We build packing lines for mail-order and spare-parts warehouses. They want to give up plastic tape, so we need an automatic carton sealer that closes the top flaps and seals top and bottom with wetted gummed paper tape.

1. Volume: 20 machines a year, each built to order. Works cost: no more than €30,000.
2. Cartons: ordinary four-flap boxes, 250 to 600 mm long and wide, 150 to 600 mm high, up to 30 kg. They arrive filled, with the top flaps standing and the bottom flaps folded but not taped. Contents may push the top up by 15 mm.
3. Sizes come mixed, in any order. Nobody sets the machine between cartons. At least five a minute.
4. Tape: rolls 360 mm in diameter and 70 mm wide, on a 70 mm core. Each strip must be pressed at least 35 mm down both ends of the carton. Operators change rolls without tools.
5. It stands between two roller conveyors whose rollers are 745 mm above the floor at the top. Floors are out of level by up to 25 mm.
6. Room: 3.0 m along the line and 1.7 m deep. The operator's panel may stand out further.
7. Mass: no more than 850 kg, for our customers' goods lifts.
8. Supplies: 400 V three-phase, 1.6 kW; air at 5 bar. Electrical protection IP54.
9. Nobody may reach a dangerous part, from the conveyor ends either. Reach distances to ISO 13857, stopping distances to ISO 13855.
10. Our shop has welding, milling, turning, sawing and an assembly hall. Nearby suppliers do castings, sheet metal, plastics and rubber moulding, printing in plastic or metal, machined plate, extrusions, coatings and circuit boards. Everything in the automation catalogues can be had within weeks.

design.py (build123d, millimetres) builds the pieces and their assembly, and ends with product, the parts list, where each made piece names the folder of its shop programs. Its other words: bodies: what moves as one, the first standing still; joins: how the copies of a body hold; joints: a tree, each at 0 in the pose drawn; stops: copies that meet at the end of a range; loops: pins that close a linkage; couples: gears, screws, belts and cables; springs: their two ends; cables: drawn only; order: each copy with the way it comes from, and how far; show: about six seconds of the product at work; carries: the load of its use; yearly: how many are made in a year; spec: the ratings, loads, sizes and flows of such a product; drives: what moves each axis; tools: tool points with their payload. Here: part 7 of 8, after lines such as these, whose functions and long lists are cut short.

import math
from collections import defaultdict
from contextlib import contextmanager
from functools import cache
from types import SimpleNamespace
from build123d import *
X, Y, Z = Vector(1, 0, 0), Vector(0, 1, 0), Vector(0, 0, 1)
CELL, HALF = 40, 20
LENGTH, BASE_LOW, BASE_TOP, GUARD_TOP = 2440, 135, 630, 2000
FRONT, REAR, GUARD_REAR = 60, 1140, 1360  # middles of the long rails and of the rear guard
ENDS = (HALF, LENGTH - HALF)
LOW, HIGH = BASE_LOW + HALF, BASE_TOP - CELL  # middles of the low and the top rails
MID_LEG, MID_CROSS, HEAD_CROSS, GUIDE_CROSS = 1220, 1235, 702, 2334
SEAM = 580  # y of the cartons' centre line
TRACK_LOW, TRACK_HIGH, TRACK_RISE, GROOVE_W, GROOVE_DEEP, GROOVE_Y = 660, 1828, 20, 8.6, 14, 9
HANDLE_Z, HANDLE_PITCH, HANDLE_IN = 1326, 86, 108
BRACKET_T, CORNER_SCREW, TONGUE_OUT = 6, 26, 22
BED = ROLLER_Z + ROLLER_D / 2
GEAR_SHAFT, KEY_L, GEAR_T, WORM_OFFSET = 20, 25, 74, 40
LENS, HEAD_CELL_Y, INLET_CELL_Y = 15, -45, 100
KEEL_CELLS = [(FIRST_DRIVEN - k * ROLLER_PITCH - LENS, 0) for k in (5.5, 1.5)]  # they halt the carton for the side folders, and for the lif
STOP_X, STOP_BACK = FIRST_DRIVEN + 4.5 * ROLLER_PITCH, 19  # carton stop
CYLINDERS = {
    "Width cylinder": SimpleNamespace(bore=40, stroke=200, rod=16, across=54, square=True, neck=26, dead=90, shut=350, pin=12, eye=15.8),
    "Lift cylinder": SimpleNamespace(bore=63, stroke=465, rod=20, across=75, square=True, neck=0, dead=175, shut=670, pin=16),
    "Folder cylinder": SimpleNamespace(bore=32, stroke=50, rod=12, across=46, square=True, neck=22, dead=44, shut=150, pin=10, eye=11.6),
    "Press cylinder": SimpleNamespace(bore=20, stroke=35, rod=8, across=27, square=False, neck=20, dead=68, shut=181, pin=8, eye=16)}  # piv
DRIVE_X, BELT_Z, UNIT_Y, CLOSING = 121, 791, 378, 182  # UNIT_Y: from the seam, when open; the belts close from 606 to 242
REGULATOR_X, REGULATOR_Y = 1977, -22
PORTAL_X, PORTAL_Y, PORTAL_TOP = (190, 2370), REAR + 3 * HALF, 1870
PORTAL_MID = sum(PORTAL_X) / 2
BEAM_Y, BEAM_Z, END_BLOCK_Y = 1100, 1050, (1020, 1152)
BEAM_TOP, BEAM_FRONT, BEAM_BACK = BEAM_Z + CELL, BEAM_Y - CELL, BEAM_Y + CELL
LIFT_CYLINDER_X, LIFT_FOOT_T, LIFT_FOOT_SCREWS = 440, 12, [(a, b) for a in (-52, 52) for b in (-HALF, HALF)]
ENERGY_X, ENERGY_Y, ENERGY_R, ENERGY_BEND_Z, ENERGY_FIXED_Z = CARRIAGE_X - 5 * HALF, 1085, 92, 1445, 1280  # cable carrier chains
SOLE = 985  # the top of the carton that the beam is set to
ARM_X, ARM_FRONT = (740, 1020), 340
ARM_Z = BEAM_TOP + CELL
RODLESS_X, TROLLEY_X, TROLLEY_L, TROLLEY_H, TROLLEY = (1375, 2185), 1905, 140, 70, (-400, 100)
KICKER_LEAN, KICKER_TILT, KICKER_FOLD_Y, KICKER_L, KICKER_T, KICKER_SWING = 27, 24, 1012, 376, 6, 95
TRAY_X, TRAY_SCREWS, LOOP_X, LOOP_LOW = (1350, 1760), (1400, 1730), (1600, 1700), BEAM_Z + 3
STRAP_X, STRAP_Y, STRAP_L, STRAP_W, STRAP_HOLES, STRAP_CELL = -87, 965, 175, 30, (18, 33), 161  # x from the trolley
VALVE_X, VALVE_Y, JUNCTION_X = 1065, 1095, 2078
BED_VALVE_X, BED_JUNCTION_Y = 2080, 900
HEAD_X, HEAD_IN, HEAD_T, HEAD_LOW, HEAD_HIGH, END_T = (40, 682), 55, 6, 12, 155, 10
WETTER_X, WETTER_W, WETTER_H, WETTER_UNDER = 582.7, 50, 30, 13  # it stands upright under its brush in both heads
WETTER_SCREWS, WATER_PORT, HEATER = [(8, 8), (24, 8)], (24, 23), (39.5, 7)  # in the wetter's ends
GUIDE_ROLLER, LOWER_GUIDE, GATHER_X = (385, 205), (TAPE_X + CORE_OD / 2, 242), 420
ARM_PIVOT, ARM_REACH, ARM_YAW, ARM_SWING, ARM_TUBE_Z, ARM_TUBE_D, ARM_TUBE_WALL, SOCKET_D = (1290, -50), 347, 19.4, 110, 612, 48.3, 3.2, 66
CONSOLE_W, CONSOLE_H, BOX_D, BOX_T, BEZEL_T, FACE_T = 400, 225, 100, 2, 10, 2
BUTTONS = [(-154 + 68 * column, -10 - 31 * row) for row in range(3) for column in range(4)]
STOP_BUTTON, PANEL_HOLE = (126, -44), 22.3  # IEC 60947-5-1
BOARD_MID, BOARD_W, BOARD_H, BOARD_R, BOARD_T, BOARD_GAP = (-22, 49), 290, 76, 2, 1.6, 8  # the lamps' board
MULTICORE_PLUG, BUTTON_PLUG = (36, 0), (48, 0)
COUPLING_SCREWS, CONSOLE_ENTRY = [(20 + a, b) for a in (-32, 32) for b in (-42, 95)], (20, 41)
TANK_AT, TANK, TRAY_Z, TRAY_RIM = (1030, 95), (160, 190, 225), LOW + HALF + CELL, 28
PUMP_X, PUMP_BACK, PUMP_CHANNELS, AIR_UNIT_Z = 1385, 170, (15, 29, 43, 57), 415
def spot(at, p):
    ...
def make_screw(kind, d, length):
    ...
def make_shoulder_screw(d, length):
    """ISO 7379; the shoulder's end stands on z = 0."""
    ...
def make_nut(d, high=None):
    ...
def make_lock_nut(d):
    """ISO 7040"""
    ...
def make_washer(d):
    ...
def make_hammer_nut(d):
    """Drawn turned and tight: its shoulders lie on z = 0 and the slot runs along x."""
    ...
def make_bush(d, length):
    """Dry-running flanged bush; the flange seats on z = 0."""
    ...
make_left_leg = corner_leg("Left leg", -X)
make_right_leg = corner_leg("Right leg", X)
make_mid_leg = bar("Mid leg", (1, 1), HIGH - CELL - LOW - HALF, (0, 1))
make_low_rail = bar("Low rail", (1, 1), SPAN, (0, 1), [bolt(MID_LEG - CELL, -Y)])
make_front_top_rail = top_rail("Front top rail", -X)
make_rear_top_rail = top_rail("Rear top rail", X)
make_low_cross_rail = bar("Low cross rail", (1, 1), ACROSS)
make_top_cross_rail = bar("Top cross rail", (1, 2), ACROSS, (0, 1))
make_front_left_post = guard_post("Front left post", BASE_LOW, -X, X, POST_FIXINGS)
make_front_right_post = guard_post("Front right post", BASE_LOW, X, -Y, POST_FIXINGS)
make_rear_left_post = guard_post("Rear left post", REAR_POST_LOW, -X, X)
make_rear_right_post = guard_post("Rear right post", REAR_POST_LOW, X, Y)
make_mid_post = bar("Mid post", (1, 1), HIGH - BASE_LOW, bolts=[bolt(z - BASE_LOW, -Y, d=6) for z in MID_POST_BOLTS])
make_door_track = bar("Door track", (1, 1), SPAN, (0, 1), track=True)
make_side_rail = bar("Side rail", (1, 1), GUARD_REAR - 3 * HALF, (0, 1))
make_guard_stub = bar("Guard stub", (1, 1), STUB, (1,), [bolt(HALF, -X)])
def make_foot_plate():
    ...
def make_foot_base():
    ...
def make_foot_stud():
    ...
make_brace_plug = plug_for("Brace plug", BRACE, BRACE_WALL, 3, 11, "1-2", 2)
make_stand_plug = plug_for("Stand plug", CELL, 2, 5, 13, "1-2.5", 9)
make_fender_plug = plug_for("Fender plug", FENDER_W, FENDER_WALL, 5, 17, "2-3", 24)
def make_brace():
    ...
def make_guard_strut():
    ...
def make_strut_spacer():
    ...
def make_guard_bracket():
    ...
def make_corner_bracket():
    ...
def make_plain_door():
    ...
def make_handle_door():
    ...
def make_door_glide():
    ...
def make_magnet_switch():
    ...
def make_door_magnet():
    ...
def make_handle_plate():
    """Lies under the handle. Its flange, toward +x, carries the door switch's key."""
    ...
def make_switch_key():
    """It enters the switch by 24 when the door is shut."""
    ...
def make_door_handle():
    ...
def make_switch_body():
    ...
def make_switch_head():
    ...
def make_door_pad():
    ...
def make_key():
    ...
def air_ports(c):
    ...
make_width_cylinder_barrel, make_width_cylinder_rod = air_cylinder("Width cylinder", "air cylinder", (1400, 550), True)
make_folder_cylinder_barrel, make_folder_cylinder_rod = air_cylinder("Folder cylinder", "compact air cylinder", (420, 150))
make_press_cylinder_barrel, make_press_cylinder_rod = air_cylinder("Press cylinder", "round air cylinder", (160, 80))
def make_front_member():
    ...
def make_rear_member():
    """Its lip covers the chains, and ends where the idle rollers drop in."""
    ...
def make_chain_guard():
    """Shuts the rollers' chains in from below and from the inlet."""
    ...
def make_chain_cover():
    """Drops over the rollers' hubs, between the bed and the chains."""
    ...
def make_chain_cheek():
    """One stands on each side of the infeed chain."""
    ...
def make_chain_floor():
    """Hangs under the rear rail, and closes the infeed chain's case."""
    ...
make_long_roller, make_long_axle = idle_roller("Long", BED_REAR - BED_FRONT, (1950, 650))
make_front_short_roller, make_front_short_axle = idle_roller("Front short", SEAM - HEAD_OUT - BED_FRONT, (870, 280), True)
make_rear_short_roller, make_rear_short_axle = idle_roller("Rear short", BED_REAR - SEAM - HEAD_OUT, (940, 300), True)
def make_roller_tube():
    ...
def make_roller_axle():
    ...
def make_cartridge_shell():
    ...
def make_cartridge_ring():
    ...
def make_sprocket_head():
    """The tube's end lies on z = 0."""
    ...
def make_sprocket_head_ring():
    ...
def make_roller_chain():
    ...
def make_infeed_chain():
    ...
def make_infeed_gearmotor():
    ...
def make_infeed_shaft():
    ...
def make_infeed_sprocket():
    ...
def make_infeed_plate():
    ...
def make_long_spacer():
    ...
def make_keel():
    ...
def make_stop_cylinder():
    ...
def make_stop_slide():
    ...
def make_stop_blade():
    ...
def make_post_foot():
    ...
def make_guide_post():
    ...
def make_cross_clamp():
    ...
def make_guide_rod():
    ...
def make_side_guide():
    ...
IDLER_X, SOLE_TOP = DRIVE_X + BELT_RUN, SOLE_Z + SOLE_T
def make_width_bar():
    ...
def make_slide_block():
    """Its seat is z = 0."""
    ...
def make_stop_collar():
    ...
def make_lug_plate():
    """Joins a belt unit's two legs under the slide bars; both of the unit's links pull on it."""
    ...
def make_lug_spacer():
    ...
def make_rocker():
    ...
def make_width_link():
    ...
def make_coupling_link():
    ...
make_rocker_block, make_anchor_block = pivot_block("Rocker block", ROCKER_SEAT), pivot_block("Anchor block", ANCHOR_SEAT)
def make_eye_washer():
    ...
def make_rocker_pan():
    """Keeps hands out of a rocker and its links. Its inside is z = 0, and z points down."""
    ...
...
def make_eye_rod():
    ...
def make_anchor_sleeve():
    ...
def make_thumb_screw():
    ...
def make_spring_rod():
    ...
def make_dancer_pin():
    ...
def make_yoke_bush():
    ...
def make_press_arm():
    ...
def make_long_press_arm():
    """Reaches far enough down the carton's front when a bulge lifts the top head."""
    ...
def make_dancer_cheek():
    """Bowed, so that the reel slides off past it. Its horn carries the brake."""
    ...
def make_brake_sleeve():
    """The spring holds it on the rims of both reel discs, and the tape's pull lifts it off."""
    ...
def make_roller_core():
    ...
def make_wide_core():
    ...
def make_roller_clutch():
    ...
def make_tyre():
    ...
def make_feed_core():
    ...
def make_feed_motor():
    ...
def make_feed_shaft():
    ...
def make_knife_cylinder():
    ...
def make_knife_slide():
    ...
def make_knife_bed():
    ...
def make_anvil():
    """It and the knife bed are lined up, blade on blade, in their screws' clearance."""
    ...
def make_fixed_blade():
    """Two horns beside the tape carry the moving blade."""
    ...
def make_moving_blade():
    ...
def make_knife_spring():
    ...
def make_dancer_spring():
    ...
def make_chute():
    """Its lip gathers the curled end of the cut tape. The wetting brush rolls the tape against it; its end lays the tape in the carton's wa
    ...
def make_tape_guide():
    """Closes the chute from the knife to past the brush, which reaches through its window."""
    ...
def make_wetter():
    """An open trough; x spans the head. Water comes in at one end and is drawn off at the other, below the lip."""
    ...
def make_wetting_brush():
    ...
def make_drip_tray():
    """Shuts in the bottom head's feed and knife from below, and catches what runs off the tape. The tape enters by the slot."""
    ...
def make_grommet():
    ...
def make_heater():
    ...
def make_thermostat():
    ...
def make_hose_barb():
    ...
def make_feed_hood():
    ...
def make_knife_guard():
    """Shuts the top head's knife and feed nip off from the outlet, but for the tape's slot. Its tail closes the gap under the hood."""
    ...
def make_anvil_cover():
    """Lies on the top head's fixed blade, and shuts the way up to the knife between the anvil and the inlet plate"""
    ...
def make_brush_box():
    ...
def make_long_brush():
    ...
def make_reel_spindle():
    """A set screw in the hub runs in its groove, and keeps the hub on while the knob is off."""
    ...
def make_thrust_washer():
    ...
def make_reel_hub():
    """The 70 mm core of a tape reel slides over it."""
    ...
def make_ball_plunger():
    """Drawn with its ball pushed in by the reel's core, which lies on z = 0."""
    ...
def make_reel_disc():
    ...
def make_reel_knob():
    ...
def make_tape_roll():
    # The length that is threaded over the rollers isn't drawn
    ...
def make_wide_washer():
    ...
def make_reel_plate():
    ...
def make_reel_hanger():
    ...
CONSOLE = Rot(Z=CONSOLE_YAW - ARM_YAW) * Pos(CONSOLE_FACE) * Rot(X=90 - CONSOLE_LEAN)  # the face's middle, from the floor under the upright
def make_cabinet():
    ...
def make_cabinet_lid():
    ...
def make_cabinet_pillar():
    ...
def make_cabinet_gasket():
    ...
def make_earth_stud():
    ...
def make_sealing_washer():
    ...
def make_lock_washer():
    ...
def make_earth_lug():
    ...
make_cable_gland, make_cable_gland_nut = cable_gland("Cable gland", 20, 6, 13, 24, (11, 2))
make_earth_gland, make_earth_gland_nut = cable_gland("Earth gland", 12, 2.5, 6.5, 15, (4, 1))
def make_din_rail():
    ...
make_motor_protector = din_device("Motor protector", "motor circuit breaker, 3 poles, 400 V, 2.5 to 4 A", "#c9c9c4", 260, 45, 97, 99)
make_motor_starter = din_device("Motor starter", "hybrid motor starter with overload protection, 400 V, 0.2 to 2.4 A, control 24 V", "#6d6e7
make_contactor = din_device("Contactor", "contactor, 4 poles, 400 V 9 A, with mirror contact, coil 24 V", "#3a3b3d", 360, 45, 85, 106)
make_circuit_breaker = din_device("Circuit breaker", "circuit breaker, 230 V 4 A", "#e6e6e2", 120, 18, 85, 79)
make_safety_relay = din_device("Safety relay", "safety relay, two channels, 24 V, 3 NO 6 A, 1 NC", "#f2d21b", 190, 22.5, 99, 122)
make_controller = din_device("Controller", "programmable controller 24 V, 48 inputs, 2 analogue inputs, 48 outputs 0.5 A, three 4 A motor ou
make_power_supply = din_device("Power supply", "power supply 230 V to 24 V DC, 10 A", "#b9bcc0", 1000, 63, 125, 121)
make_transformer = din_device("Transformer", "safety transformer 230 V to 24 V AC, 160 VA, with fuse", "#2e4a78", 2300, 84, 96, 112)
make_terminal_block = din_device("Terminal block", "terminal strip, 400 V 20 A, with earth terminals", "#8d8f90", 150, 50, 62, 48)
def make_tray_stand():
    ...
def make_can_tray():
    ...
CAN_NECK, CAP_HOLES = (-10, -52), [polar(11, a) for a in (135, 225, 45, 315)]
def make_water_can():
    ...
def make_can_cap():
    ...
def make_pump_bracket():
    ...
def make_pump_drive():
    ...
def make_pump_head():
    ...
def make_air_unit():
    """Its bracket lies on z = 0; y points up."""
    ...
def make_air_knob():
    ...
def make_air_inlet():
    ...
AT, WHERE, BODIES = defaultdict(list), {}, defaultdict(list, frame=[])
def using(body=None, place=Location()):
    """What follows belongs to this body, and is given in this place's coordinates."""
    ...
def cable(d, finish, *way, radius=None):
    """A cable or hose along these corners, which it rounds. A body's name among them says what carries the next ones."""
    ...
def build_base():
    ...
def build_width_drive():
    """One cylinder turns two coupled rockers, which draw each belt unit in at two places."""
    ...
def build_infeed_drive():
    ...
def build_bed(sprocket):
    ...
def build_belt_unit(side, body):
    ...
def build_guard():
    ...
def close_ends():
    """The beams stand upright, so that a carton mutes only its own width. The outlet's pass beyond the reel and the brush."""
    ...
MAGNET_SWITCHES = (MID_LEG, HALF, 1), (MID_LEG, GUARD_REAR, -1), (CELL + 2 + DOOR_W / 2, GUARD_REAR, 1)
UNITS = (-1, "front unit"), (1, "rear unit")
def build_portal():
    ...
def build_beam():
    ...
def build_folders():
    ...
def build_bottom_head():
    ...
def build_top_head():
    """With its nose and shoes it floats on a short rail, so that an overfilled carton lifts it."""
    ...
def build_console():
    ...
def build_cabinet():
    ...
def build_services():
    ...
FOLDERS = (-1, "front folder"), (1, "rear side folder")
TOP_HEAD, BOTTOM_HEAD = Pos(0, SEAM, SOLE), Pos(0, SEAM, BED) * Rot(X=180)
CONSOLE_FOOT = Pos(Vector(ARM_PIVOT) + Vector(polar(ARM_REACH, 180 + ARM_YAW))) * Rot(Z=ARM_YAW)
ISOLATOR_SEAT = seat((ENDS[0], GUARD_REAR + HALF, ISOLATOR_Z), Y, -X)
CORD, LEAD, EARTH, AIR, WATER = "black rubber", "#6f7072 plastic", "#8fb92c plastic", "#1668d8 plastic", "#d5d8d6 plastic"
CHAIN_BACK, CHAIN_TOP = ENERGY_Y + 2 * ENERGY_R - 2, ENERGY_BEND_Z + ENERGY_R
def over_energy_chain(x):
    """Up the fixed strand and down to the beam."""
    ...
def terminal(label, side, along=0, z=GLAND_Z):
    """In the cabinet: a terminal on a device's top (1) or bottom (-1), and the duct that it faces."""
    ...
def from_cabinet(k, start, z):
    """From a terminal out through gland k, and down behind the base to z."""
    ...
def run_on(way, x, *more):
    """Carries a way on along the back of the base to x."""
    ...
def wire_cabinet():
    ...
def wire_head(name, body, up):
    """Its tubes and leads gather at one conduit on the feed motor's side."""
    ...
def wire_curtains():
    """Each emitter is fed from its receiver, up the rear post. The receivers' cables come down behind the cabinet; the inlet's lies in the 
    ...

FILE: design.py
def lay_cables():
    wire_cabinet()
    switched, mains = (spot(ISOLATOR_SEAT, (x, -75, 30)) for x in (-24, 24))
    cable(12, CORD, mains, (mains.X, mains.Y, 6), (138, mains.Y, 6), radius=40)
    way = from_cabinet(0, terminal("Terminal block-1", -1, -4), 560)
    cable(12, CORD, *way, (way[-1][0], switched.Y, 560), (switched.X, switched.Y, 600), switched, radius=38)
    cable(9, CORD, *run_on(from_cabinet(7, terminal("Motor starter-1", -1, -3), 535), 1830, (1830, 966, 500), (1830, 966, 573)))
    for k, (side, body), starter, x in ((5, UNITS[0], "Motor starter-3", 225), (6, UNITS[1], "Motor starter-2", 250)):
        y = SEAM + side * UNIT_Y - WORM_OFFSET
        cable(9, CORD, *run_on(from_cabinet(k, terminal(starter, -1, -3), 490), x, (x, y + 300, 490), (x, y + 130, 440), body, (x, y, 465), (x, y, 533)))
    hub, foot = Vector(ARM_PIVOT), CONSOLE_FOOT.position
    cable(9, CORD, *run_on(from_cabinet(4, terminal("Controller-1", -1, -72), 515), hub.X, (hub.X, 1000, 450), hub + Z * 420, "console", hub + Z * ARM_TUBE_Z, foot + Z * ARM_TUBE_Z, foot + Z * 1125,
                           spot(CONSOLE_FOOT * CONSOLE, (BOARD_MID[0] + MULTICORE_PLUG[0], BOARD_MID[1], -FACE_T - BOARD_GAP - BOARD_T - 9))), radius=28)
    hub, foot, x = hub + X * 8 + Z * 8, foot + X * 8 + Z * 8, hub.X + 8  # the stop button's two channels have a cable of their own
    cable(6, CORD, *run_on(from_cabinet(8, terminal("Safety relay-1", -1, 0), 515), x, (x, 1000, 458), hub + Z * 420, "console", hub + Z * ARM_TUBE_Z, foot + Z * ARM_TUBE_Z, foot + Z * 1115,
                           *[spot(CONSOLE_FOOT * CONSOLE, p) for p in ((*CONSOLE_ENTRY, -92), (*STOP_BUTTON, -80), (*STOP_BUTTON, -42))]), radius=20)
    with using("console", CONSOLE_FOOT * CONSOLE):
        plug = Vector(*BOARD_MID, -FACE_T - BOARD_GAP - BOARD_T - 8) + Vector(BUTTON_PLUG)
        for k, (u, v) in enumerate(BUTTONS):  # each has its signal lead
            x, y, z = plug.X + 1.3 * (-1) ** k, plug.Y - 0.9 * k, -64 - 1.6 * k
            cable(1.5, "#2850c8 plastic", (u + 6, v, -48), (u + 6, v, z), (x, y, z), (x, y, plug.Z))
        common = [plug + Y * 12] + [Vector(u - 6, v, -48) for u, v in BUTTONS[3::-1] + BUTTONS[4:8] + BUTTONS[:7:-1]]
        for a, b in zip(common, common[1:]):  # 24 V is looped from one to the next
            cable(1.5, "#c8281e plastic", a, (a.X, a.Y, -58), (b.X, b.Y, -58), b)
    switches = [(x, -15, HANDLE_Z - 114) for x in ENDS]
    cable(6, LEAD, *from_cabinet(1, terminal("Safety relay-1", -1, -7), 505), (75, 1100, 505), (75, 200, 505), (75, -12, 505), (HALF, -5, 640), (HALF, -5, 1150), switches[0])
    cable(6, LEAD, (HALF + 8, -15, HANDLE_Z - 114), (HALF + 8, -5, 1150), (HALF + 8, -5, 640), (70, -12, 530), (70, 110, 530), (2370, 110, 530), (2370, -12, 530), (ENDS[1], -5, 640), (ENDS[1], -5, 1150), switches[1])
    cable(6, LEAD, (2370, 110, 524), (2370, 1090, 524), (2310, 1090, 524), (2310, 1395, 524), (ENDS[1], GUARD_REAR + 26, 640), (ENDS[1], GUARD_REAR + 26, 1150), (ENDS[1], GUARD_REAR + 35, HANDLE_Z - 114))
    high, ((x, *_), *rear) = TRACK_HIGH + 4, MAGNET_SWITCHES  # on to the magnet switches, along the upper tracks
    cable(4, LEAD, switches[1], (ENDS[1], -15, 1170), (ENDS[1] + 24, -8, 1140), (ENDS[1] + 24, CELL + 6, 1160), (ENDS[1], CELL + 3, 1300), (ENDS[1], CELL + 3, high), (x + 18, CELL + 3, high))
    cable(4, LEAD, (ENDS[1], GUARD_REAR + 35, HANDLE_Z - 114), (ENDS[1], GUARD_REAR + 35, 1170), (ENDS[1] + 24, GUARD_REAR + 28, 1140), (ENDS[1] + 24, GUARD_REAR - 26, 1160), (ENDS[1], GUARD_REAR - 23, 1300), (ENDS[1], GUARD_REAR - 23, high), (rear[0][0] + 18, GUARD_REAR - 23, high))
    cable(4, LEAD, (rear[0][0] - 18, GUARD_REAR - 23, high), (rear[1][0] + 120, GUARD_REAR - 23, high), (rear[1][0] + 110, GUARD_REAR - 23, high + 22), (rear[1][0] + 90, GUARD_REAR + 23, high + 22), (rear[1][0] + 80, GUARD_REAR + 23, high), (rear[1][0] + 18, GUARD_REAR + 23, high), radius=12)

    # Under the bed
    box, ends, conduit_end = MID_CROSS + HALF, (BED_JUNCTION_Y - 86, BED_JUNCTION_Y + 86), (1900, 975, 445)
    cable(10, CORD, *run_on(from_cabinet(2, terminal("Terminal block-1", 1, -17), 495), box + 65, (box + 65, 1070, 495), (box + 65, 1070, HIGH), (box + 65, ends[1], HIGH)), radius=32)
    cable(8, CORD, (box + 30, ends[1], HIGH), (box + 30, 1045, HIGH), (box + 30, 1045, 470), (1640, 1045, 490), (1800, 1100, 420), (1900, REAR, 500), (BED_VALVE_X - 98, REAR, 500), radius=30)
    cable(5, CORD, (box + 30, ends[0], HIGH), (box + 30, 734, HIGH), (box + 30, 734, 425), (1400, 300, 425), (PUMP_X + 190, 140, 420), (PUMP_X + 190, 140, 360), (PUMP_X + 150, 140, 360))
    cable(6, CORD, *run_on(from_cabinet(9, terminal("Safety relay-1", 1, 8), 480), 2330, (2330, 190, 480), (2362, 110, 480), (2362, 110, AIR_UNIT_Z + 22)))  # the dump valve
    cells, over = [(box + 65, ends[0], HIGH + 5), (box + 65, 760, HIGH + 5)], BASE_TOP + 15
    cable(4, CORD, *cells, (box + 40, 700, 670), (HEAD_CROSS + 60, SEAM + HEAD_CELL_Y, 670), (HEAD_CROSS + LENS + 7, SEAM + HEAD_CELL_Y, over))
    for x, _ in KEEL_CELLS:
        cable(4, CORD, *cells, (box + 65, SEAM + 70, over + 5), (x + LENS, SEAM + 60, over + 5), (x + LENS, SEAM + 45, 565), (x + LENS, SEAM + 16, 565))
    for y in (SEAM - INLET_CELL_Y, SEAM + INLET_CELL_Y):
        cable(4, CORD, (box + 65, ends[1], HIGH + 5), (box + 65, 1010, HIGH + 5), (box + 65, 1010, 475), (2280, 760, 475), (2280, y, 520), (2280, y, over), (GUIDE_CROSS - 16, y, over))
    x, width = LIFT_CYLINDER_X + 44, WHERE["Width cylinder barrel-1"]  # the two position transducers
    cable(4, CORD, (x, PORTAL_Y, 259), (x, PORTAL_Y, 220), (x + 80, 1180, 220), (x + 80, 1180, 480), (box + 30, 1180, 480), (box + 30, 1060, 480), (box + 30, 1060, HIGH - 8), (box + 30, ends[1], HIGH - 8))
    cable(4, CORD, "width barrel", spot(width, (33, 0, 55)), spot(width, (33, 0, 36)), spot(width, (33, 70, 36)), "frame", (1700, 1020, 490), (box + 65, 1020, 490), (box + 65, 1020, HIGH - 5), (box + 65, ends[1], HIGH - 5), radius=14)
    cable(20, CORD, (GATHER_X, SEAM - 110, BED - 180), (GATHER_X, SEAM - 140, BED - 180), (GATHER_X, SEAM - 150, 440), (1000, 480, 440), (1320, 500, 440), (1560, 900, 440), conduit_end, radius=60)
    cable(8, CORD, (box + 30, ends[1], HIGH + 9), (box + 30, 1030, HIGH + 9), (box + 30, 1030, 455), (1600, 940, 455), conduit_end, radius=30)  # the bottom head's motor, heater and reed switches
    with using(place=BOTTOM_HEAD):
        wire_head("bottom", "frame", -1)
    port = lambda k, row: (BED_VALVE_X + 21.5 * (k - 3.5), REAR - 54, HIGH - CELL - 10 - 14 * row)
    tap = lambda k, row, y=1040: [port(k, row), (port(k, row)[0], y, port(k, row)[2])]
    cable(10, AIR, (2362, FRONT + 86, AIR_UNIT_Z), (2362, 190, AIR_UNIT_Z), (2412, 130, 310), (2414, 270, 240), (2414, 410, 330), (2410, 320, 470), (2290, 300, 510), (2230, 900, 500), (2230, REAR, 520), (BED_VALVE_X + 98, REAR, 520), radius=90)
    shut, opened = (["width barrel", spot(width, (0, 62, z)), spot(width, (0, 40, z))] for z in air_ports(CYLINDERS["Width cylinder"]))

    def regulator(y):
        return ["front unit", *[(x, SEAM - UNIT_Y + REGULATOR_Y + y, z) for x, z in ((2048, 560), (2048, SOLE_TOP + 31), (REGULATOR_X + 28, SOLE_TOP + 31))]]
    cable(6, CORD, *tap(3, 0), (2095, 700, 480), (2048, 330, 470), *regulator(-8), radius=22)  # the regulator sets the belts' grip
    cable(6, CORD, "front unit", *regulator(8)[:0:-1], "frame", (2030, 350, 450), (1990, 760, 450), *shut, radius=22)
    cable(6, CORD, *tap(3, 1), (2030, 700, 495), *opened, radius=60)  # its bow lets the barrel swing
    for row in (0, 1):
        for k in range(3):
            cable(4, AIR, *tap(k, row, 1050 - 5 * k), (1980, 995, 450), conduit_end)
        cable(6, CORD, *tap(6, row), (STOP_X + 8 * row, 800, 520), (STOP_X + 8 * row, SEAM + 110, 565 + 55 * row), (STOP_X + 8 * row, SEAM + 45, 565 + 55 * row))
    for row, z in enumerate(air_ports(CYLINDERS["Lift cylinder"])):
        x, z = port(4, row)[0], LOW + HALF + LIFT_FOOT_T + z
        cable(8, AIR, *tap(4, row, 1050), (x, 1050, 410 - 10 * row), (x, 1300, 410 - 10 * row), (LIFT_CYLINDER_X + 80, 1300, 410 - 10 * row), (LIFT_CYLINDER_X, 1310, z), (LIFT_CYLINDER_X, PORTAL_Y + 50, z), radius=28)
    x, z = port(5, 0)[0], LOW + HALF + LIFT_FOOT_T + LOCK_PORT
    cable(6, AIR, *tap(5, 0, 1050), (x, 1050, 420), (x, 1300, 420), (LIFT_CYLINDER_X + 100, 1300, 420), (LIFT_CYLINDER_X + 10, 1300, z), (LIFT_CYLINDER_X, PORTAL_Y + 50, z), radius=22)  # frees the rod lock

    left, right = PORTAL_MID - ENERGY_X, PORTAL_MID + ENERGY_X
    leaves = BEAM_Z + 3 * HALF + CHAIN_FOOT_HOLE + 12
    for x in (left, right):
        cable(34, CORD, (x, CHAIN_BACK, ENERGY_FIXED_Z + 14), *over_energy_chain(x), (x, ENERGY_Y, leaves + 2), radius=ENERGY_R)
    cable(10, CORD, *run_on(from_cabinet(3, terminal("Controller-1", -1, -55), 600), left - 6), (left - 6, CHAIN_BACK, 800), *over_energy_chain(left - 6), (left - 6, ENERGY_Y, 1130), (left + 160, 1148, 1130), (left + 300, 1166, 1050), (JUNCTION_X - 220, 1166, 1050),
          (JUNCTION_X - 200, 1166, 945), (JUNCTION_X - 140, BEAM_Y, 945), (JUNCTION_X - 86, BEAM_Y, 945), radius=60)
    cable(10, AIR, *tap(7, 0, 1050), (2155, 1050, 400), (right, CHAIN_BACK, 400), *over_energy_chain(right), (right, ENERGY_Y, 1130), (right - 30, 1150, 1130), (right - 120, 1150, 1105), (VALVE_X + 230, 1150, 1105), (VALVE_X + 190, VALVE_Y, 1200), (VALVE_X + 98, VALVE_Y, 1200), radius=50)
    with using("lift"):
        top = ARM_Z + CELL + BRACKET_T
        port = lambda k, row: Vector(VALVE_X + 21.5 * (k - 3.5), VALVE_Y - 54, top + 10 + 14 * row)
        cable(8, CORD, (JUNCTION_X - 86, BEAM_Y, 980), (JUNCTION_X - 130, BEAM_Y, 980), (JUNCTION_X - 130, 1160, 980), (JUNCTION_X - 190, 1160, 1030), (VALVE_X + 170, 1160, 1030), (VALVE_X + 170, 1160, 1240), (VALVE_X + 98, VALVE_Y + 10, 1240), radius=30)
        cable(6, CORD, (JUNCTION_X + 86, BEAM_Y, 980), (JUNCTION_X + 112, BEAM_Y, 980), (JUNCTION_X + 112, 1040, 980), (JUNCTION_X + 60, 1045, 1075), (JUNCTION_X - 60, 1045, 1060), (LOOP_X[1] + 90, 1035, LOOP_LOW + 14), (LOOP_X[1] + 5, 1035, LOOP_LOW + 14))
        for row, x in enumerate(RODLESS_X):
            x += 50 - 100 * row
            cable(6, AIR, port(7, row), port(7, row) - Y * 35, (1290, 1010 + 42 * row, 1190 - 92 * row), (x - 70, 1020 + 32 * row, 1125 - 27 * row), (x, 1035, 1125), (x, BEAM_Y - 42, 1125), radius=20)
            cable(6, AIR, port(6, row), port(6, row) - Y * 45, (1200, 990, 1130), (TRAY_X[0], 1010 - 7 * row, 1062), (LOOP_X[1] + 80, 1010 - 7 * row, 1062), (LOOP_X[1] + 80, 1035, 1067), (LOOP_X[1] + 5, 1035, 1067), radius=20)
        for k, (side, name) in enumerate(FOLDERS):
            barrel = WHERE[f"Folder cylinder barrel-{k + 1}"]
            for row, z in enumerate(air_ports(CYLINDERS["Folder cylinder"])):
                elbow_at = spot(barrel, (0, 70, z))
                cable(6, AIR, port(k + 1, row), port(k + 1, row) - Y * 50, (930 - 8 * row - 16 * k, 940, 1182), (930 - 8 * row - 16 * k, elbow_at.Y + 60, 1182), (850, elbow_at.Y, elbow_at.Z), name + " barrel", elbow_at, spot(barrel, (0, 36, z)), radius=20)
        for k in (3, 4, 5):
            for row in (0, 1):
                cable(6, AIR, port(k, row), port(k, row) - Y * (48 + 7 * row), port(k, row) + Vector(25, -48 - 7 * row, -70) if k > 4 else port(k, row) + Vector(25, -48 - 7 * row, -4), (ARM_X[1] + 60, 930, 1184), (ARM_X[0] + 40, 1000, 1184), radius=19)
        cable(8, CORD, (JUNCTION_X - 86, BEAM_Y, 972), (JUNCTION_X - 140, BEAM_Y, 972), (JUNCTION_X - 140, 1152, 972), (JUNCTION_X - 200, 1176, 1015), (ARM_X[0] + 160, 1176, 1015), (ARM_X[0] + 160, 1176, 1190), (ARM_X[0] + 100, 1030, 1184), (ARM_X[0] + 40, 1000, 1184), radius=30)  # the top head's motor, heater and reed switches
        cable(22, CORD, (ARM_X[0] + 40, 1000, 1184), (ARM_X[0] - 40, 960, 1200), (ARM_X[0] + 60, 830, 1700), "head float", (560, 780, 1330), (GATHER_X, 790, SOLE + 180), (GATHER_X, SEAM + 110, SOLE + 180), radius=70)
        upper, lower = BEAM_TOP + TROLLEY_H + KICKER_T + 14, LOOP_LOW + 14
        bend = LOOP_X[0] - (upper - lower) / 2
        cable(22, CORD, (LOOP_X[1] + 3, 1035, lower), (bend, 1035, lower), "carriage", (bend, 1035, upper), (TROLLEY_X + LOOP_SCREW[0] - 12, 1035, upper), radius=(upper - lower) / 2)
    with using("carriage"):
        cable(14, CORD, (TROLLEY_X - 87, 1035, upper + 6), (TROLLEY_X - 72, 1010, 1230), (1690, 1000, 1330), (1770, 1000, 1425), (1885, 1000, 1370), (1900, 1010, 1245), radius=75)
        housing = Pos(TROLLEY_X, BEAM_Y, BEAM_TOP + TROLLEY_H) * KICKER_SEAT
        for v in ROTARY_PORTS:
            cable(6, AIR, (1900, 1010, 1245), (1915, 1010, 1205), (2000, 1000, 1215), spot(housing, (85, v, 28)), spot(housing, (45, v, 28)), radius=20)
        x, bracket = TROLLEY_X + STRAP_X, BEAM_TOP + TROLLEY_H
        for z, up in ((bracket - STRAP_CELL, -1), (bracket + KICKER_T + STRAP_CELL, 1)):
            cable(4, CORD, (x, 1035, upper), (x + 12, 1015, upper + 20), (x + 21, STRAP_Y - 12, upper + 20 + 10 * up), (x - LENS, STRAP_Y - 12, z - 60 * up), (x - LENS, STRAP_Y - 12, z - 16 * up), radius=14)
    with using(place=TOP_HEAD):
        wire_head("top", "head float", 1)

    lay_water(left)
    wire_curtains()


def lay_water(chain):
    """Two channels of the pump feed the two wetters, and two draw the surplus back to the can."""
    neck, port = Vector(*TANK_AT, TRAY_Z + 2) + Vector(*CAN_NECK, TANK[2]), WETTER_X + WATER_PORT[0]

    def can(k, deep):
        hole = neck + Vector(CAP_HOLES[k])
        return [hole - Z * deep, hole + Z * (40 + 7 * k), hole + Vector(150, 70, 70 + 7 * k)]

    def pump(k, s):
        """From outside to the channel's inlet (-1) or outlet (1)."""
        y, x = PUMP_BACK - PUMP_CHANNELS[k], PUMP_X + (175 + 8 * k if s > 0 else -135 + 8 * k)
        return [(x + 30 * (s > 0), y + 30, 410), (x, y, LOW + HALF + 78), (PUMP_X + s * 44, y, LOW + HALF + 78)]

    def under_bed(k):
        return [(1300, 300 + 8 * k, 445), (700, 330 + 8 * k, 445)]

    def to_top(k):
        x = chain + 7 * (k - 2)
        return [(chain + 30 + 8 * k, 420, 430), (x, 1000, 420), (x, CHAIN_BACK + 9, 420), (x, CHAIN_BACK + 9, CHAIN_TOP + 9), "lift", (x, ENERGY_Y - 9, CHAIN_TOP + 9), (x, ENERGY_Y - 9, 1130), (chain + 120, 1030, 1130), (port - 30 - 4 * k, 960, 1130), "head float"]

    def wetter(head, s):
        _, z = on_wetter(1 if head is TOP_HEAD else -1, *WATER_PORT)
        return [spot(head, p) for p in ((port - 12, s * 92, 135), (port - 6, s * 96, z), (port, s * (HEAD_IN + 12), z))]
    x = port - 12
    to_wetter = [[(x + 10, 480, 445), *wetter(BOTTOM_HEAD, 1)], [*to_top(1), (x, 680, 1135), *wetter(TOP_HEAD, 1)[1:]],
                 [(700, 560, 430), (x, 672, 430), *wetter(BOTTOM_HEAD, -1)], [*to_top(3), (x - 10, 760, 1260), (x, 488, 1260), *wetter(TOP_HEAD, -1)]]
    for k, way in enumerate(to_wetter):
        fed = 1 if k < 2 else -1
        cable(6, WATER, *can(k, 205 if k < 2 else 40), *pump(k, -fed), radius=22)
        cable(6, WATER, *pump(k, fed)[::-1], *under_bed(k), *way, radius=22)


build_base()
build_width_drive()
build_bottom_head()
build_bed(build_infeed_drive())
for unit in UNITS:
    build_belt_unit(*unit)
build_portal()
build_beam()
build_folders()
build_top_head()
build_cabinet()
build_services()
build_guard()
close_ends()
build_console()
lay_cables()

if __name__ == "__main__":
    assembly = Compound(children=[
        *[at * make_low_rail() for at in AT["Low rail"]],  # Low rail
        *[at * make_mid_leg() for at in AT["Mid leg"]],  # Mid leg
        *[at * make_front_top_rail() for at in AT["Front top rail"]],  # Front top rail
        *[at * make_top_cross_rail() for at in AT["Top cross rail"]],  # Top cross rail
        *[at * make_width_bar() for at in AT["Width bar"]],  # Width bar
        *[at * make_slide_block() for at in AT["Slide block"]],  # Slide block
        *[at * make_stop_collar() for at in AT["Stop collar"]],  # Stop collar
        *[at * make_screw("Set", 6, 8) for at in AT["Set screw M6x8"]],  # Set screw M6x8
        *[at * make_rear_top_rail() for at in AT["Rear top rail"]],  # Rear top rail
        *[at * make_screw("Cap", 8, 45) for at in AT["Cap screw M8x45"]],  # Cap screw M8x45
        *[at * make_screw("Cap", 8, 90) for at in AT["Cap screw M8x90"]],  # Cap screw M8x90
        *[at * make_left_leg() for at in AT["Left leg"]],  # Left leg
        *[at * make_right_leg() for at in AT["Right leg"]],  # Right leg
        *[at * make_low_cross_rail() for at in AT["Low cross rail"]],  # Low cross rail
        *[at * make_hammer_nut(6) for at in AT["Hammer nut M6"]],  # Hammer nut M6
        *[at * make_foot_plate() for at in AT["Foot plate"]],  # Foot plate
        *[at * make_screw("Cap", 6, 20) for at in AT["Cap screw M6x20"]],  # Cap screw M6x20

        *[at * make_foot_base() for at in AT["Foot base"]],  # Foot base
        *[at * make_foot_stud() for at in AT["Foot stud"]],  # Foot stud
        *[at * make_nut(16) for at in AT["Nut M16"]],  # Nut M16
        *[at * make_brace() for at in AT["Brace"]],  # Brace
        *[at * make_brace_plug() for at in AT["Brace plug"]],  # Brace plug
        *[at * make_screw("Cap", 6, 12) for at in AT["Cap screw M6x12"]],  # Cap screw M6x12
        *[at * make_keel() for at in AT["Keel"]],  # Keel
        *[at * make_rocker_block() for at in AT["Rocker block"]],  # Rocker block
        *[at * make_screw("Button", 8, 25) for at in AT["Button screw M8x25"]],  # Button screw M8x25
        *[at * make_anchor_block() for at in AT["Anchor block"]],  # Anchor block
        *[at * make_unit_leg() for at in AT["Unit leg"]],  # Unit leg
        *[at * make_screw("Cap", 8, 16) for at in AT["Cap screw M8x16"]],  # Cap screw M8x16
        *[at * make_lug_spacer() for at in AT["Lug spacer"]],  # Lug spacer
        *[at * make_lug_plate() for at in AT["Lug plate"]],  # Lug plate
        *[at * make_screw("Cap", 6, 80) for at in AT["Cap screw M6x80"]],  # Cap screw M6x80
        *[at * make_rocker() for at in AT["Rocker"]],  # Rocker
        *[at * make_bush(12, 7) for at in AT["Bush 12x7"]],  # Bush 12x7
        *[at * make_width_link() for at in AT["Width link"]],  # Width link
        *[at * make_bush(10, 9) for at in AT["Bush 10x9"]],  # Bush 10x9
        *[at * make_shoulder_screw(10, 10) for at in AT["Shoulder screw 10x10"]],  # Shoulder screw 10x10
        *[at * make_shoulder_screw(12, 16) for at in AT["Shoulder screw 12x16"]],  # Shoulder screw 12x16
        *[at * make_washer(10) for at in AT["Washer M10"]],  # Washer M10
        *[at * make_coupling_link() for at in AT["Coupling link"]],  # Coupling link
        *[at * make_shoulder_screw(10, 12) for at in AT["Shoulder screw 10x12"]],  # Shoulder screw 10x12
        *[at * make_eye_washer() for at in AT["Eye washer"]],  # Eye washer
        *[at * make_width_cylinder_barrel() for at in AT["Width cylinder barrel"]],  # Width cylinder barrel
        *[at * make_width_cylinder_rod() for at in AT["Width cylinder rod"]],  # Width cylinder rod
        *[at * make_long_pan_post() for at in AT["Long pan post"]],  # Long pan post
        *[at * make_rocker_pan() for at in AT["Rocker pan"]],  # Rocker pan
        *[at * make_screw("Cap", 6, 90) for at in AT["Cap screw M6x90"]],  # Cap screw M6x90
        *[at * make_short_pan_post() for at in AT["Short pan post"]],  # Short pan post
        *[at * make_screw("Cap", 6, 70) for at in AT["Cap screw M6x70"]],  # Cap screw M6x70
        *[at * make_stop_cylinder() for at in AT["Stop cylinder"]],  # Stop cylinder
        *[at * make_stop_slide() for at in AT["Stop slide"]],  # Stop slide
        *[at * make_stop_blade() for at in AT["Stop blade"]],  # Stop blade
        *[at * make_outlet_plate() for at in AT["Outlet plate"]],  # Outlet plate
        *[at * make_screw("Button", 6, 20) for at in AT["Button screw M6x20"]],  # Button screw M6x20
        *[at * make_inlet_plate() for at in AT["Inlet plate"]],  # Inlet plate
        *[at * make_bottom_head_plate() for at in AT["Bottom head plate"]],  # Bottom head plate
        *[at * make_feed_motor() for at in AT["Feed motor"]],  # Feed motor
        *[at * make_feed_shaft() for at in AT["Feed shaft"]],  # Feed shaft
        *[at * make_screw("Cap", 4, 12) for at in AT["Cap screw M4x12"]],  # Cap screw M4x12
        *[at * make_feed_core() for at in AT["Feed core"]],  # Feed core
        *[at * make_tyre() for at in AT["Tyre"]],  # Tyre
        *[at * make_screw("Set", 5, 8) for at in AT["Set screw M5x8"]],  # Set screw M5x8
        *[at * make_tie_rod() for at in AT["Tie rod"]],  # Tie rod
        *[at * make_anchor_rod() for at in AT["Anchor rod"]],  # Anchor rod
        *[at * make_pinch_rod() for at in AT["Pinch rod"]],  # Pinch rod
        *[at * make_wide_core() for at in AT["Wide core"]],  # Wide core
        *[at * make_roller_clutch() for at in AT["Roller clutch"]],  # Roller clutch
        *[at * make_anchor_sleeve() for at in AT["Anchor sleeve"]],  # Anchor sleeve
        *[at * make_press_arm() for at in AT["Press arm"]],  # Press arm
        *[at * make_yoke_bush() for at in AT["Yoke bush"]],  # Yoke bush
        *[at * make_yoke_rod() for at in AT["Yoke rod"]],  # Yoke rod
        *[at * make_roller_core() for at in AT["Roller core"]],  # Roller core
        *[at * make_eye_rod() for at in AT["Eye rod"]],  # Eye rod
        *[at * make_press_cylinder_barrel() for at in AT["Press cylinder barrel"]],  # Press cylinder barrel
        *[at * make_press_cylinder_rod() for at in AT["Press cylinder rod"]],  # Press cylinder rod
        *[at * make_screw("Button", 5, 12) for at in AT["Button screw M5x12"]],  # Button screw M5x12
        *[at * make_knife_bed() for at in AT["Knife bed"]],  # Knife bed
        *[at * make_knife_cylinder() for at in AT["Knife cylinder"]],  # Knife cylinder
        *[at * make_knife_slide() for at in AT["Knife slide"]],  # Knife slide
        *[at * make_screw("Button", 5, 16) for at in AT["Button screw M5x16"]],  # Button screw M5x16
        *[at * make_chute() for at in AT["Chute"]],  # Chute
        *[at * make_moving_blade() for at in AT["Moving blade"]],  # Moving blade
        *[at * make_knife_spring() for at in AT["Knife spring"]],  # Knife spring
        *[at * make_shoulder_screw(6, 16) for at in AT["Shoulder screw 6x16"]],  # Shoulder screw 6x16
        *[at * make_anvil() for at in AT["Anvil"]],  # Anvil
        *[at * make_fixed_blade() for at in AT["Fixed blade"]],  # Fixed blade
        *[at * make_tape_guide() for at in AT["Tape guide"]],  # Tape guide
        *[at * make_screw("Button", 5, 8) for at in AT["Button screw M5x8"]],  # Button screw M5x8
        *[at * make_grommet() for at in AT["Grommet"]],  # Grommet
        *[at * make_wetter() for at in AT["Wetter"]],  # Wetter
        *[at * make_thermostat() for at in AT["Thermostat"]],  # Thermostat
        *[at * make_wetting_brush() for at in AT["Wetting brush"]],  # Wetting brush
        *[at * make_thumb_screw() for at in AT["Thumb screw"]],  # Thumb screw
        *[at * make_heater() for at in AT["Heater"]],  # Heater
        *[at * make_screw("Set", 4, 6) for at in AT["Set screw M4x6"]],  # Set screw M4x6
        *[at * make_hose_barb() for at in AT["Hose barb"]],  # Hose barb
        *[at * make_drip_tray() for at in AT["Drip tray"]],  # Drip tray
        *[at * make_reel_hanger() for at in AT["Reel hanger"]],  # Reel hanger
        *[at * make_screw("Cap", 6, 16) for at in AT["Cap screw M6x16"]],  # Cap screw M6x16
        *[at * make_reel_plate() for at in AT["Reel plate"]],  # Reel plate
        *[at * make_reel_spindle() for at in AT["Reel spindle"]],  # Reel spindle
        *[at * make_screw("Cap", 8, 20) for at in AT["Cap screw M8x20"]],  # Cap screw M8x20
        *[at * make_thrust_washer() for at in AT["Thrust washer"]],  # Thrust washer
        *[at * make_reel_hub() for at in AT["Reel hub"]],  # Reel hub
        *[at * make_ball_plunger() for at in AT["Ball plunger"]],  # Ball plunger
        *[at * make_reel_disc() for at in AT["Reel disc"]],  # Reel disc
        *[at * make_screw("Set", 5, 16) for at in AT["Set screw M5x16"]],  # Set screw M5x16
        *[at * make_screw("Set", 5, 25) for at in AT["Set screw M5x25"]],  # Set screw M5x25
        *[at * make_tape_roll() for at in AT["Tape roll"]],  # Tape roll
        *[at * make_reel_knob() for at in AT["Reel knob"]],  # Reel knob
        *[at * make_spring_rod() for at in AT["Spring rod"]],  # Spring rod
        *[at * make_shoulder_screw(6, 6) for at in AT["Shoulder screw 6x6"]],  # Shoulder screw 6x6
        *[at * make_dancer_cheek() for at in AT["Dancer cheek"]],  # Dancer cheek
        *[at * make_dancer_pin() for at in AT["Dancer pin"]],  # Dancer pin
        *[at * make_brake_sleeve() for at in AT["Brake sleeve"]],  # Brake sleeve
        *[at * make_dancer_spring() for at in AT["Dancer spring"]],  # Dancer spring
        *[at * make_wide_washer() for at in AT["Wide washer"]],  # Wide washer
        *[at * make_junction_box() for at in AT["Junction box"]],  # Junction box
        *[at * make_photocell() for at in AT["Photocell"]],  # Photocell
        *[at * make_screw("Button", 6, 12) for at in AT["Button screw M6x12"]],  # Button screw M6x12
        *[at * make_chain_cheek() for at in AT["Chain cheek"]],  # Chain cheek
        *[at * make_screw("Button", 6, 10) for at in AT["Button screw M6x10"]],  # Button screw M6x10
        *[at * make_long_spacer() for at in AT["Long spacer"]],  # Long spacer
        *[at * make_infeed_plate() for at in AT["Infeed plate"]],  # Infeed plate
        *[at * make_screw("Cap", 6, 55) for at in AT["Cap screw M6x55"]],  # Cap screw M6x55
        *[at * make_infeed_gearmotor() for at in AT["Infeed gearmotor"]],  # Infeed gearmotor
        *[at * make_infeed_shaft() for at in AT["Infeed shaft"]],  # Infeed shaft
        *[at * make_key() for at in AT["Key"]],  # Key
        *[at * make_infeed_sprocket() for at in AT["Infeed sprocket"]],  # Infeed sprocket
        *[at * make_screw("Set", 5, 6) for at in AT["Set screw M5x6"]],  # Set screw M5x6
        *[at * make_front_short_roller() for at in AT["Front short roller"]],  # Front short roller
        *[at * make_front_short_axle() for at in AT["Front short axle"]],  # Front short axle
        *[at * make_rear_short_roller() for at in AT["Rear short roller"]],  # Rear short roller
        *[at * make_rear_short_axle() for at in AT["Rear short axle"]],  # Rear short axle
        *[at * make_rear_member() for at in AT["Rear member"]],  # Rear member
        *[at * make_chain_guard() for at in AT["Chain guard"]],  # Chain guard
        *[at * make_nut(6) for at in AT["Nut M6"]],  # Nut M6
        *[at * make_roller_tube() for at in AT["Roller tube"]],  # Roller tube
        *[at * make_cartridge_shell() for at in AT["Cartridge shell"]],  # Cartridge shell
        *[at * make_cartridge_ring() for at in AT["Cartridge ring"]],  # Cartridge ring
        *[at * make_sprocket_head() for at in AT["Sprocket head"]],  # Sprocket head
        *[at * make_sprocket_head_ring() for at in AT["Sprocket head ring"]],  # Sprocket head ring
        *[at * make_roller_axle() for at in AT["Roller axle"]],  # Roller axle
        *[at * make_screw("Hex", 8, 16) for at in AT["Hex screw M8x16"]],  # Hex screw M8x16
        *[at * make_infeed_chain() for at in AT["Infeed chain"]],  # Infeed chain
        *[at * make_roller_chain() for at in AT["Roller chain"]],  # Roller chain
        *[at * make_chain_floor() for at in AT["Chain floor"]],  # Chain floor
        *[at * make_chain_cover() for at in AT["Chain cover"]],  # Chain cover
        *[at * make_screw("Button", 4, 6) for at in AT["Button screw M4x6"]],  # Button screw M4x6
        *[at * make_front_member() for at in AT["Front member"]],  # Front member
        *[at * make_long_roller() for at in AT["Long roller"]],  # Long roller
        *[at * make_long_axle() for at in AT["Long axle"]],  # Long axle
        *[at * make_screw("Button", 6, 16) for at in AT["Button screw M6x16"]],  # Button screw M6x16
        *[at * make_post_foot() for at in AT["Post foot"]],  # Post foot
        *[at * make_guide_post() for at in AT["Guide post"]],  # Guide post
        *[at * make_cross_clamp() for at in AT["Cross clamp"]],  # Cross clamp
        *[at * make_side_guide() for at in AT["Side guide"]],  # Side guide
        *[at * make_guide_rod() for at in AT["Guide rod"]],  # Guide rod
        *[at * make_pillar() for at in AT["Pillar"]],  # Pillar
        *[at * make_bearing_outer_ring() for at in AT["Bearing outer ring"]],  # Bearing outer ring
        *[at * make_bearing_inner_ring() for at in AT["Bearing inner ring"]],  # Bearing inner ring
        *[at * make_sole() for at in AT["Sole"]],  # Sole
        *[at * make_screw("Flat", 6, 20) for at in AT["Flat screw M6x20"]],  # Flat screw M6x20
        *[at * make_belt_gearmotor() for at in AT["Belt gearmotor"]],  # Belt gearmotor
        *[at * make_belt_shaft() for at in AT["Belt shaft"]],  # Belt shaft
        *[at * make_pulley_spacer() for at in AT["Pulley spacer"]],  # Pulley spacer
        *[at * make_drive_pulley() for at in AT["Drive pulley"]],  # Drive pulley
        *[at * make_idler_pulley() for at in AT["Idler pulley"]],  # Idler pulley
        *[at * make_idler_sleeve() for at in AT["Idler sleeve"]],  # Idler sleeve
        *[at * make_spine() for at in AT["Spine"]],  # Spine
        *[at * make_tube_sleeve() for at in AT["Tube sleeve"]],  # Tube sleeve
        *[at * make_toothed_belt() for at in AT["Toothed belt"]],  # Toothed belt
        *[at * make_grip_block() for at in AT["Grip block"]],  # Grip block
        *[at * make_belt_cover() for at in AT["Belt cover"]],  # Belt cover
        *[at * make_screw("Cap", 5, 70) for at in AT["Cap screw M5x70"]],  # Cap screw M5x70
        *[at * make_shaft_cap() for at in AT["Shaft cap"]],  # Shaft cap
        *[at * make_front_pulley_guard() for at in AT["Front pulley guard"]],  # Front pulley guard
        *[at * make_rear_pulley_guard() for at in AT["Rear pulley guard"]],  # Rear pulley guard
        *[at * make_washer(5) for at in AT["Washer M5"]],  # Washer M5
        *[at * make_bush(20, 11) for at in AT["Bush 20x11"]],  # Bush 20x11
        *[at * make_screw("Cap", 5, 16) for at in AT["Cap screw M5x16"]],  # Cap screw M5x16
        *[at * make_tension_lug() for at in AT["Tension lug"]],  # Tension lug
        *[at * make_tension_block() for at in AT["Tension block"]],  # Tension block
        *[at * make_screw("Hex", 12, 100) for at in AT["Hex screw M12x100"]],  # Hex screw M12x100
        *[at * make_washer(12) for at in AT["Washer M12"]],  # Washer M12
        *[at * make_lock_nut(12) for at in AT["Lock nut M12"]],  # Lock nut M12
        *[at * make_screw("Cap", 6, 50) for at in AT["Cap screw M6x50"]],  # Cap screw M6x50
        *[at * make_fender() for at in AT["Fender"]],  # Fender
        *[at * make_fender_plug() for at in AT["Fender plug"]],  # Fender plug
        *[at * make_washer(6) for at in AT["Washer M6"]],  # Washer M6
        *[at * make_screw("Button", 6, 70) for at in AT["Button screw M6x70"]],  # Button screw M6x70
        *[at * make_regulator() for at in AT["Regulator"]],  # Regulator
        *[at * make_screw("Cap", 5, 10) for at in AT["Cap screw M5x10"]],  # Cap screw M5x10
        *[at * make_gauge() for at in AT["Gauge"]],  # Gauge
        *[at * make_portal_bottom_rail() for at in AT["Portal bottom rail"]],  # Portal bottom rail
        *[at * make_left_portal_post() for at in AT["Left portal post"]],  # Left portal post
        *[at * make_right_portal_post() for at in AT["Right portal post"]],  # Right portal post
        *[at * make_portal_top_rail() for at in AT["Portal top rail"]],  # Portal top rail
        *[at * make_hammer_nut(5) for at in AT["Hammer nut M5"]],  # Hammer nut M5
        *[at * make_lift_rail() for at in AT["Lift rail"]],  # Lift rail
        *[at * make_screw("Cap", 5, 20) for at in AT["Cap screw M5x20"]],  # Cap screw M5x20
        *[at * make_runner() for at in AT["Runner"]],  # Runner
        *[at * make_gusset() for at in AT["Gusset"]],  # Gusset
        *[at * make_side_cover() for at in AT["Side cover"]],  # Side cover
        *[at * make_lift_cylinder_barrel() for at in AT["Lift cylinder barrel"]],  # Lift cylinder barrel
        *[at * make_lift_cylinder_rod() for at in AT["Lift cylinder rod"]],  # Lift cylinder rod
        *[at * make_beam() for at in AT["Beam"]],  # Beam
        *[at * make_beam_shim() for at in AT["Beam shim"]],  # Beam shim
        *[at * make_narrow_end_block() for at in AT["Narrow end block"]],  # Narrow end block
        *[at * make_wide_end_block() for at in AT["Wide end block"]],  # Wide end block
        *[at * make_carriage_plate() for at in AT["Yellow carriage plate"]],  # Yellow carriage plate
        *[at * make_screw("Cap", 8, 150) for at in AT["Cap screw M8x150"]],  # Cap screw M8x150
        *[at * make_carriage_plate() for at in AT["Carriage plate"]],  # Carriage plate
        *[at * make_lift_bracket() for at in AT["Lift bracket"]],  # Lift bracket
        *[at * make_rod_nut() for at in AT["Rod nut"]],  # Rod nut
        *[at * make_beam_strip() for at in AT["Beam strip"]],  # Beam strip
        *[at * make_lift_shaft() for at in AT["Lift shaft"]],  # Lift shaft
        *[at * make_hanger() for at in AT["Hanger"]],  # Hanger
        *[at * make_bush(20, 20) for at in AT["Bush 20x20"]],  # Bush 20x20
        *[at * make_lift_sprocket() for at in AT["Lift sprocket"]],  # Lift sprocket
        *[at * make_spring_pin() for at in AT["Spring pin"]],  # Spring pin
        *[at * make_idler_bracket() for at in AT["Idler bracket"]],  # Idler bracket
        *[at * make_screw("Cap", 6, 14) for at in AT["Cap screw M6x14"]],  # Cap screw M6x14
        *[at * make_chain_idler() for at in AT["Chain idler"]],  # Chain idler
        *[at * make_chain_idler_ring() for at in AT["Chain idler ring"]],  # Chain idler ring
        *[at * make_screw("Hex", 12, 50) for at in AT["Hex screw M12x50"]],  # Hex screw M12x50
        *[at * make_chain_clamp() for at in AT["Chain clamp"]],  # Chain clamp
        *[at * make_lift_chain() for at in AT["Lift chain"]],  # Lift chain
        *[at * make_idler_guard() for at in AT["Idler guard"]],  # Idler guard
        *[at * make_clamp_cap() for at in AT["Clamp cap"]],  # Clamp cap
        *[at * make_chain_arm() for at in AT["Chain arm"]],  # Chain arm
        *[at * make_chain_end() for at in AT["Chain end"]],  # Chain end
        *[at * make_chain_foot() for at in AT["Chain foot"]],  # Chain foot
        *[at * make_screw("Button", 6, 14) for at in AT["Button screw M6x14"]],  # Button screw M6x14
        *[at * make_head_arm() for at in AT["Head arm"]],  # Head arm
        *[at * make_folder_arm() for at in AT["Folder arm"]],  # Folder arm
        *[at * make_arm_plate() for at in AT["Arm plate"]],  # Arm plate
        *[at * make_screw("Cap", 8, 25) for at in AT["Cap screw M8x25"]],  # Cap screw M8x25
        *[at * make_arm_tie() for at in AT["Arm tie"]],  # Arm tie
        *[at * make_hinge_shaft() for at in AT["Hinge shaft"]],  # Hinge shaft
        *[at * make_swing_rod() for at in AT["Swing rod"]],  # Swing rod
        *[at * make_blade_carrier() for at in AT["Blade carrier"]],  # Blade carrier
        *[at * make_bush(16, 13) for at in AT["Bush 16x13"]],  # Bush 16x13
        *[at * make_folder_lever() for at in AT["Folder lever"]],  # Folder lever
        *[at * make_hinge_post() for at in AT["Hinge post"]],  # Hinge post
        *[at * make_folder_blade() for at in AT["Folder blade"]],  # Folder blade
        *[at * make_mast() for at in AT["Mast"]],  # Mast
        *[at * make_mast_pin() for at in AT["Mast pin"]],  # Mast pin
        *[at * make_folder_stay() for at in AT["Folder stay"]],  # Folder stay
        *[at * make_folder_cylinder_barrel() for at in AT["Folder cylinder barrel"]],  # Folder cylinder barrel
        *[at * make_folder_cylinder_rod() for at in AT["Folder cylinder rod"]],  # Folder cylinder rod
        *[at * make_valve_plate() for at in AT["Valve plate"]],  # Valve plate
        *[at * make_valve_island() for at in AT["Valve island"]],  # Valve island
        *[at * make_screw("Cap", 5, 12) for at in AT["Cap screw M5x12"]],  # Cap screw M5x12
        *[at * make_chain_tray() for at in AT["Chain tray"]],  # Chain tray
        *[at * make_rodless_barrel() for at in AT["Rodless barrel"]],  # Rodless barrel
        *[at * make_rodless_trolley() for at in AT["Rodless trolley"]],  # Rodless trolley
        *[at * make_screw("Cap", 6, 30) for at in AT["Cap screw M6x30"]],  # Cap screw M6x30
        *[at * make_kicker_bracket() for at in AT["Kicker bracket"]],  # Kicker bracket
        *[at * make_rotary_housing() for at in AT["Rotary housing"]],  # Rotary housing
        *[at * make_rotary_table() for at in AT["Rotary table"]],  # Rotary table
        *[at * make_kicker_arm() for at in AT["Kicker arm"]],  # Kicker arm
        *[at * make_sensor_strap() for at in AT["Sensor strap"]],  # Sensor strap
        *[at * make_nut(5) for at in AT["Nut M5"]],  # Nut M5
        *[at * make_small_chain_end() for at in AT["Small chain end"]],  # Small chain end
        *[at * make_float_plate() for at in AT["Float plate"]],  # Float plate
        *[at * make_float_rail() for at in AT["Float rail"]],  # Float rail
        *[at * make_float_buffer() for at in AT["Float buffer"]],  # Float buffer
        *[at * make_penny_washer() for at in AT["Penny washer"]],  # Penny washer
        *[at * make_spring_sleeve() for at in AT["Spring sleeve"]],  # Spring sleeve
        *[at * make_float_spring() for at in AT["Float spring"]],  # Float spring
        *[at * make_screw("Cap", 6, 120) for at in AT["Cap screw M6x120"]],  # Cap screw M6x120
        *[at * make_top_rear_plate() for at in AT["Top rear plate"]],  # Top rear plate
        *[at * make_long_press_arm() for at in AT["Long press arm"]],  # Long press arm
        *[at * make_top_front_plate() for at in AT["Top front plate"]],  # Top front plate
        *[at * make_feed_hood() for at in AT["Feed hood"]],  # Feed hood
        *[at * make_knife_guard() for at in AT["Knife guard"]],  # Knife guard
        *[at * make_anvil_cover() for at in AT["Anvil cover"]],  # Anvil cover
        *[at * make_brush_box() for at in AT["Brush box"]],  # Brush box
        *[at * make_long_brush() for at in AT["Long brush"]],  # Long brush
        *[at * make_flap_shoe() for at in AT["Flap shoe"]],  # Flap shoe
        *[at * make_nose_sleeve() for at in AT["Nose sleeve"]],  # Nose sleeve
        *[at * make_nose() for at in AT["Nose"]],  # Nose
        *[at * make_screw("Cap", 6, 140) for at in AT["Cap screw M6x140"]],  # Cap screw M6x140
        *[at * make_screw("Button", 5, 20) for at in AT["Button screw M5x20"]],  # Button screw M5x20
        *[at * make_nose_guide() for at in AT["Nose guide"]],  # Nose guide
        *[at * make_lock_washer() for at in AT["Lock washer"]],  # Lock washer
        *[at * make_earth_lug() for at in AT["Earth lug"]],  # Earth lug
        *[at * make_screw("Cap", 6, 10) for at in AT["Cap screw M6x10"]],  # Cap screw M6x10
        *[at * make_strut_spacer() for at in AT["Strut spacer"]],  # Strut spacer
        *[at * make_cabinet() for at in AT["Cabinet"]],  # Cabinet
        *[at * make_cabinet_pillar() for at in AT["Cabinet pillar"]],  # Cabinet pillar
        *[at * make_sealing_washer() for at in AT["Sealing washer"]],  # Sealing washer
        *[at * make_cable_gland() for at in AT["Cable gland"]],  # Cable gland
        *[at * make_cable_gland_nut() for at in AT["Cable gland nut"]],  # Cable gland nut
        *[at * make_earth_gland() for at in AT["Earth gland"]],  # Earth gland
        *[at * make_earth_gland_nut() for at in AT["Earth gland nut"]],  # Earth gland nut
        *[at * make_din_rail() for at in AT["Din rail"]],  # Din rail
        *[at * make_motor_starter() for at in AT["Motor starter"]],  # Motor starter
        *[at * make_contactor() for at in AT["Contactor"]],  # Contactor
        *[at * make_motor_protector() for at in AT["Motor protector"]],  # Motor protector
        *[at * make_circuit_breaker() for at in AT["Circuit breaker"]],  # Circuit breaker
        *[at * make_controller() for at in AT["Controller"]],  # Controller
        *[at * make_safety_relay() for at in AT["Safety relay"]],  # Safety relay
        *[at * make_terminal_block() for at in AT["Terminal block"]],  # Terminal block
        *[at * make_power_supply() for at in AT["Power supply"]],  # Power supply
        *[at * make_transformer() for at in AT["Transformer"]],  # Transformer
        *[at * make_screw("Button", 5, 10) for at in AT["Button screw M5x10"]],  # Button screw M5x10
        *[at * make_earth_stud() for at in AT["Earth stud"]],  # Earth stud
        *[at * make_cabinet_lid() for at in AT["Cabinet lid"]],  # Cabinet lid
        *[at * make_cabinet_gasket() for at in AT["Cabinet gasket"]],  # Cabinet gasket
        *[at * make_screw("Cap", 5, 14) for at in AT["Cap screw M5x14"]],  # Cap screw M5x14
        *[at * make_tray_stand() for at in AT["Tray stand"]],  # Tray stand
        *[at * make_stand_plug() for at in AT["Stand plug"]],  # Stand plug
        *[at * make_can_tray() for at in AT["Can tray"]],  # Can tray
        *[at * make_screw("Button", 6, 50) for at in AT["Button screw M6x50"]],  # Button screw M6x50
        *[at * make_water_can() for at in AT["Water can"]],  # Water can
        *[at * make_can_cap() for at in AT["Can cap"]],  # Can cap
        *[at * make_pump_bracket() for at in AT["Pump bracket"]],  # Pump bracket
        *[at * make_pump_drive() for at in AT["Pump drive"]],  # Pump drive
        *[at * make_pump_head() for at in AT["Pump head"]],  # Pump head
        *[at * make_air_unit() for at in AT["Air unit"]],  # Air unit
        *[at * make_air_knob() for at in AT["Air knob"]],  # Air knob
        *[at * make_air_inlet() for at in AT["Air inlet"]],  # Air inlet
        *[at * make_front_left_post() for at in AT["Front left post"]],  # Front left post
        *[at * make_screw("Cap", 6, 35) for at in AT["Cap screw M6x35"]],  # Cap screw M6x35
        *[at * make_front_right_post() for at in AT["Front right post"]],  # Front right post
        *[at * make_mid_post() for at in AT["Mid post"]],  # Mid post
        *[at * make_door_track() for at in AT["Door track"]],  # Door track
        *[at * make_handle_door() for at in AT["Handle door"]],  # Handle door
        *[at * make_door_glide() for at in AT["Door glide"]],  # Door glide
        *[at * make_handle_plate() for at in AT["Handle plate"]],  # Handle plate
        *[at * make_switch_key() for at in AT["Switch key"]],  # Switch key
        *[at * make_screw("Button", 4, 10) for at in AT["Button screw M4x10"]],  # Button screw M4x10
        *[at * make_nut(4) for at in AT["Nut M4"]],  # Nut M4
        *[at * make_door_handle() for at in AT["Door handle"]],  # Door handle
        *[at * make_plain_door() for at in AT["Plain door"]],  # Plain door
        *[at * make_door_pad() for at in AT["Door pad"]],  # Door pad
        *[at * make_door_magnet() for at in AT["Door magnet"]],  # Door magnet
        *[at * make_rear_left_post() for at in AT["Rear left post"]],  # Rear left post
        *[at * make_rear_right_post() for at in AT["Rear right post"]],  # Rear right post
        *[at * make_plain_door() for at in AT["Rear panel"]],  # Rear panel
        *[at * make_handle_door() for at in AT["Rear door"]],  # Rear door
        *[at * make_guard_bracket() for at in AT["Guard bracket"]],  # Guard bracket
        *[at * make_guard_strut() for at in AT["Guard strut"]],  # Guard strut
        *[at * make_screw("Cap", 6, 8) for at in AT["Cap screw M6x8"]],  # Cap screw M6x8
        *[at * make_guard_stub() for at in AT["Guard stub"]],  # Guard stub
        *[at * make_side_rail() for at in AT["Side rail"]],  # Side rail
        *[at * make_corner_bracket() for at in AT["Corner bracket"]],  # Corner bracket
        *[at * make_switch_body() for at in AT["Switch body"]],  # Switch body
        *[at * make_switch_head() for at in AT["Switch head"]],  # Switch head
        *[at * make_screw("Cap", 5, 40) for at in AT["Cap screw M5x40"]],  # Cap screw M5x40
        *[at * make_magnet_switch() for at in AT["Magnet switch"]],  # Magnet switch
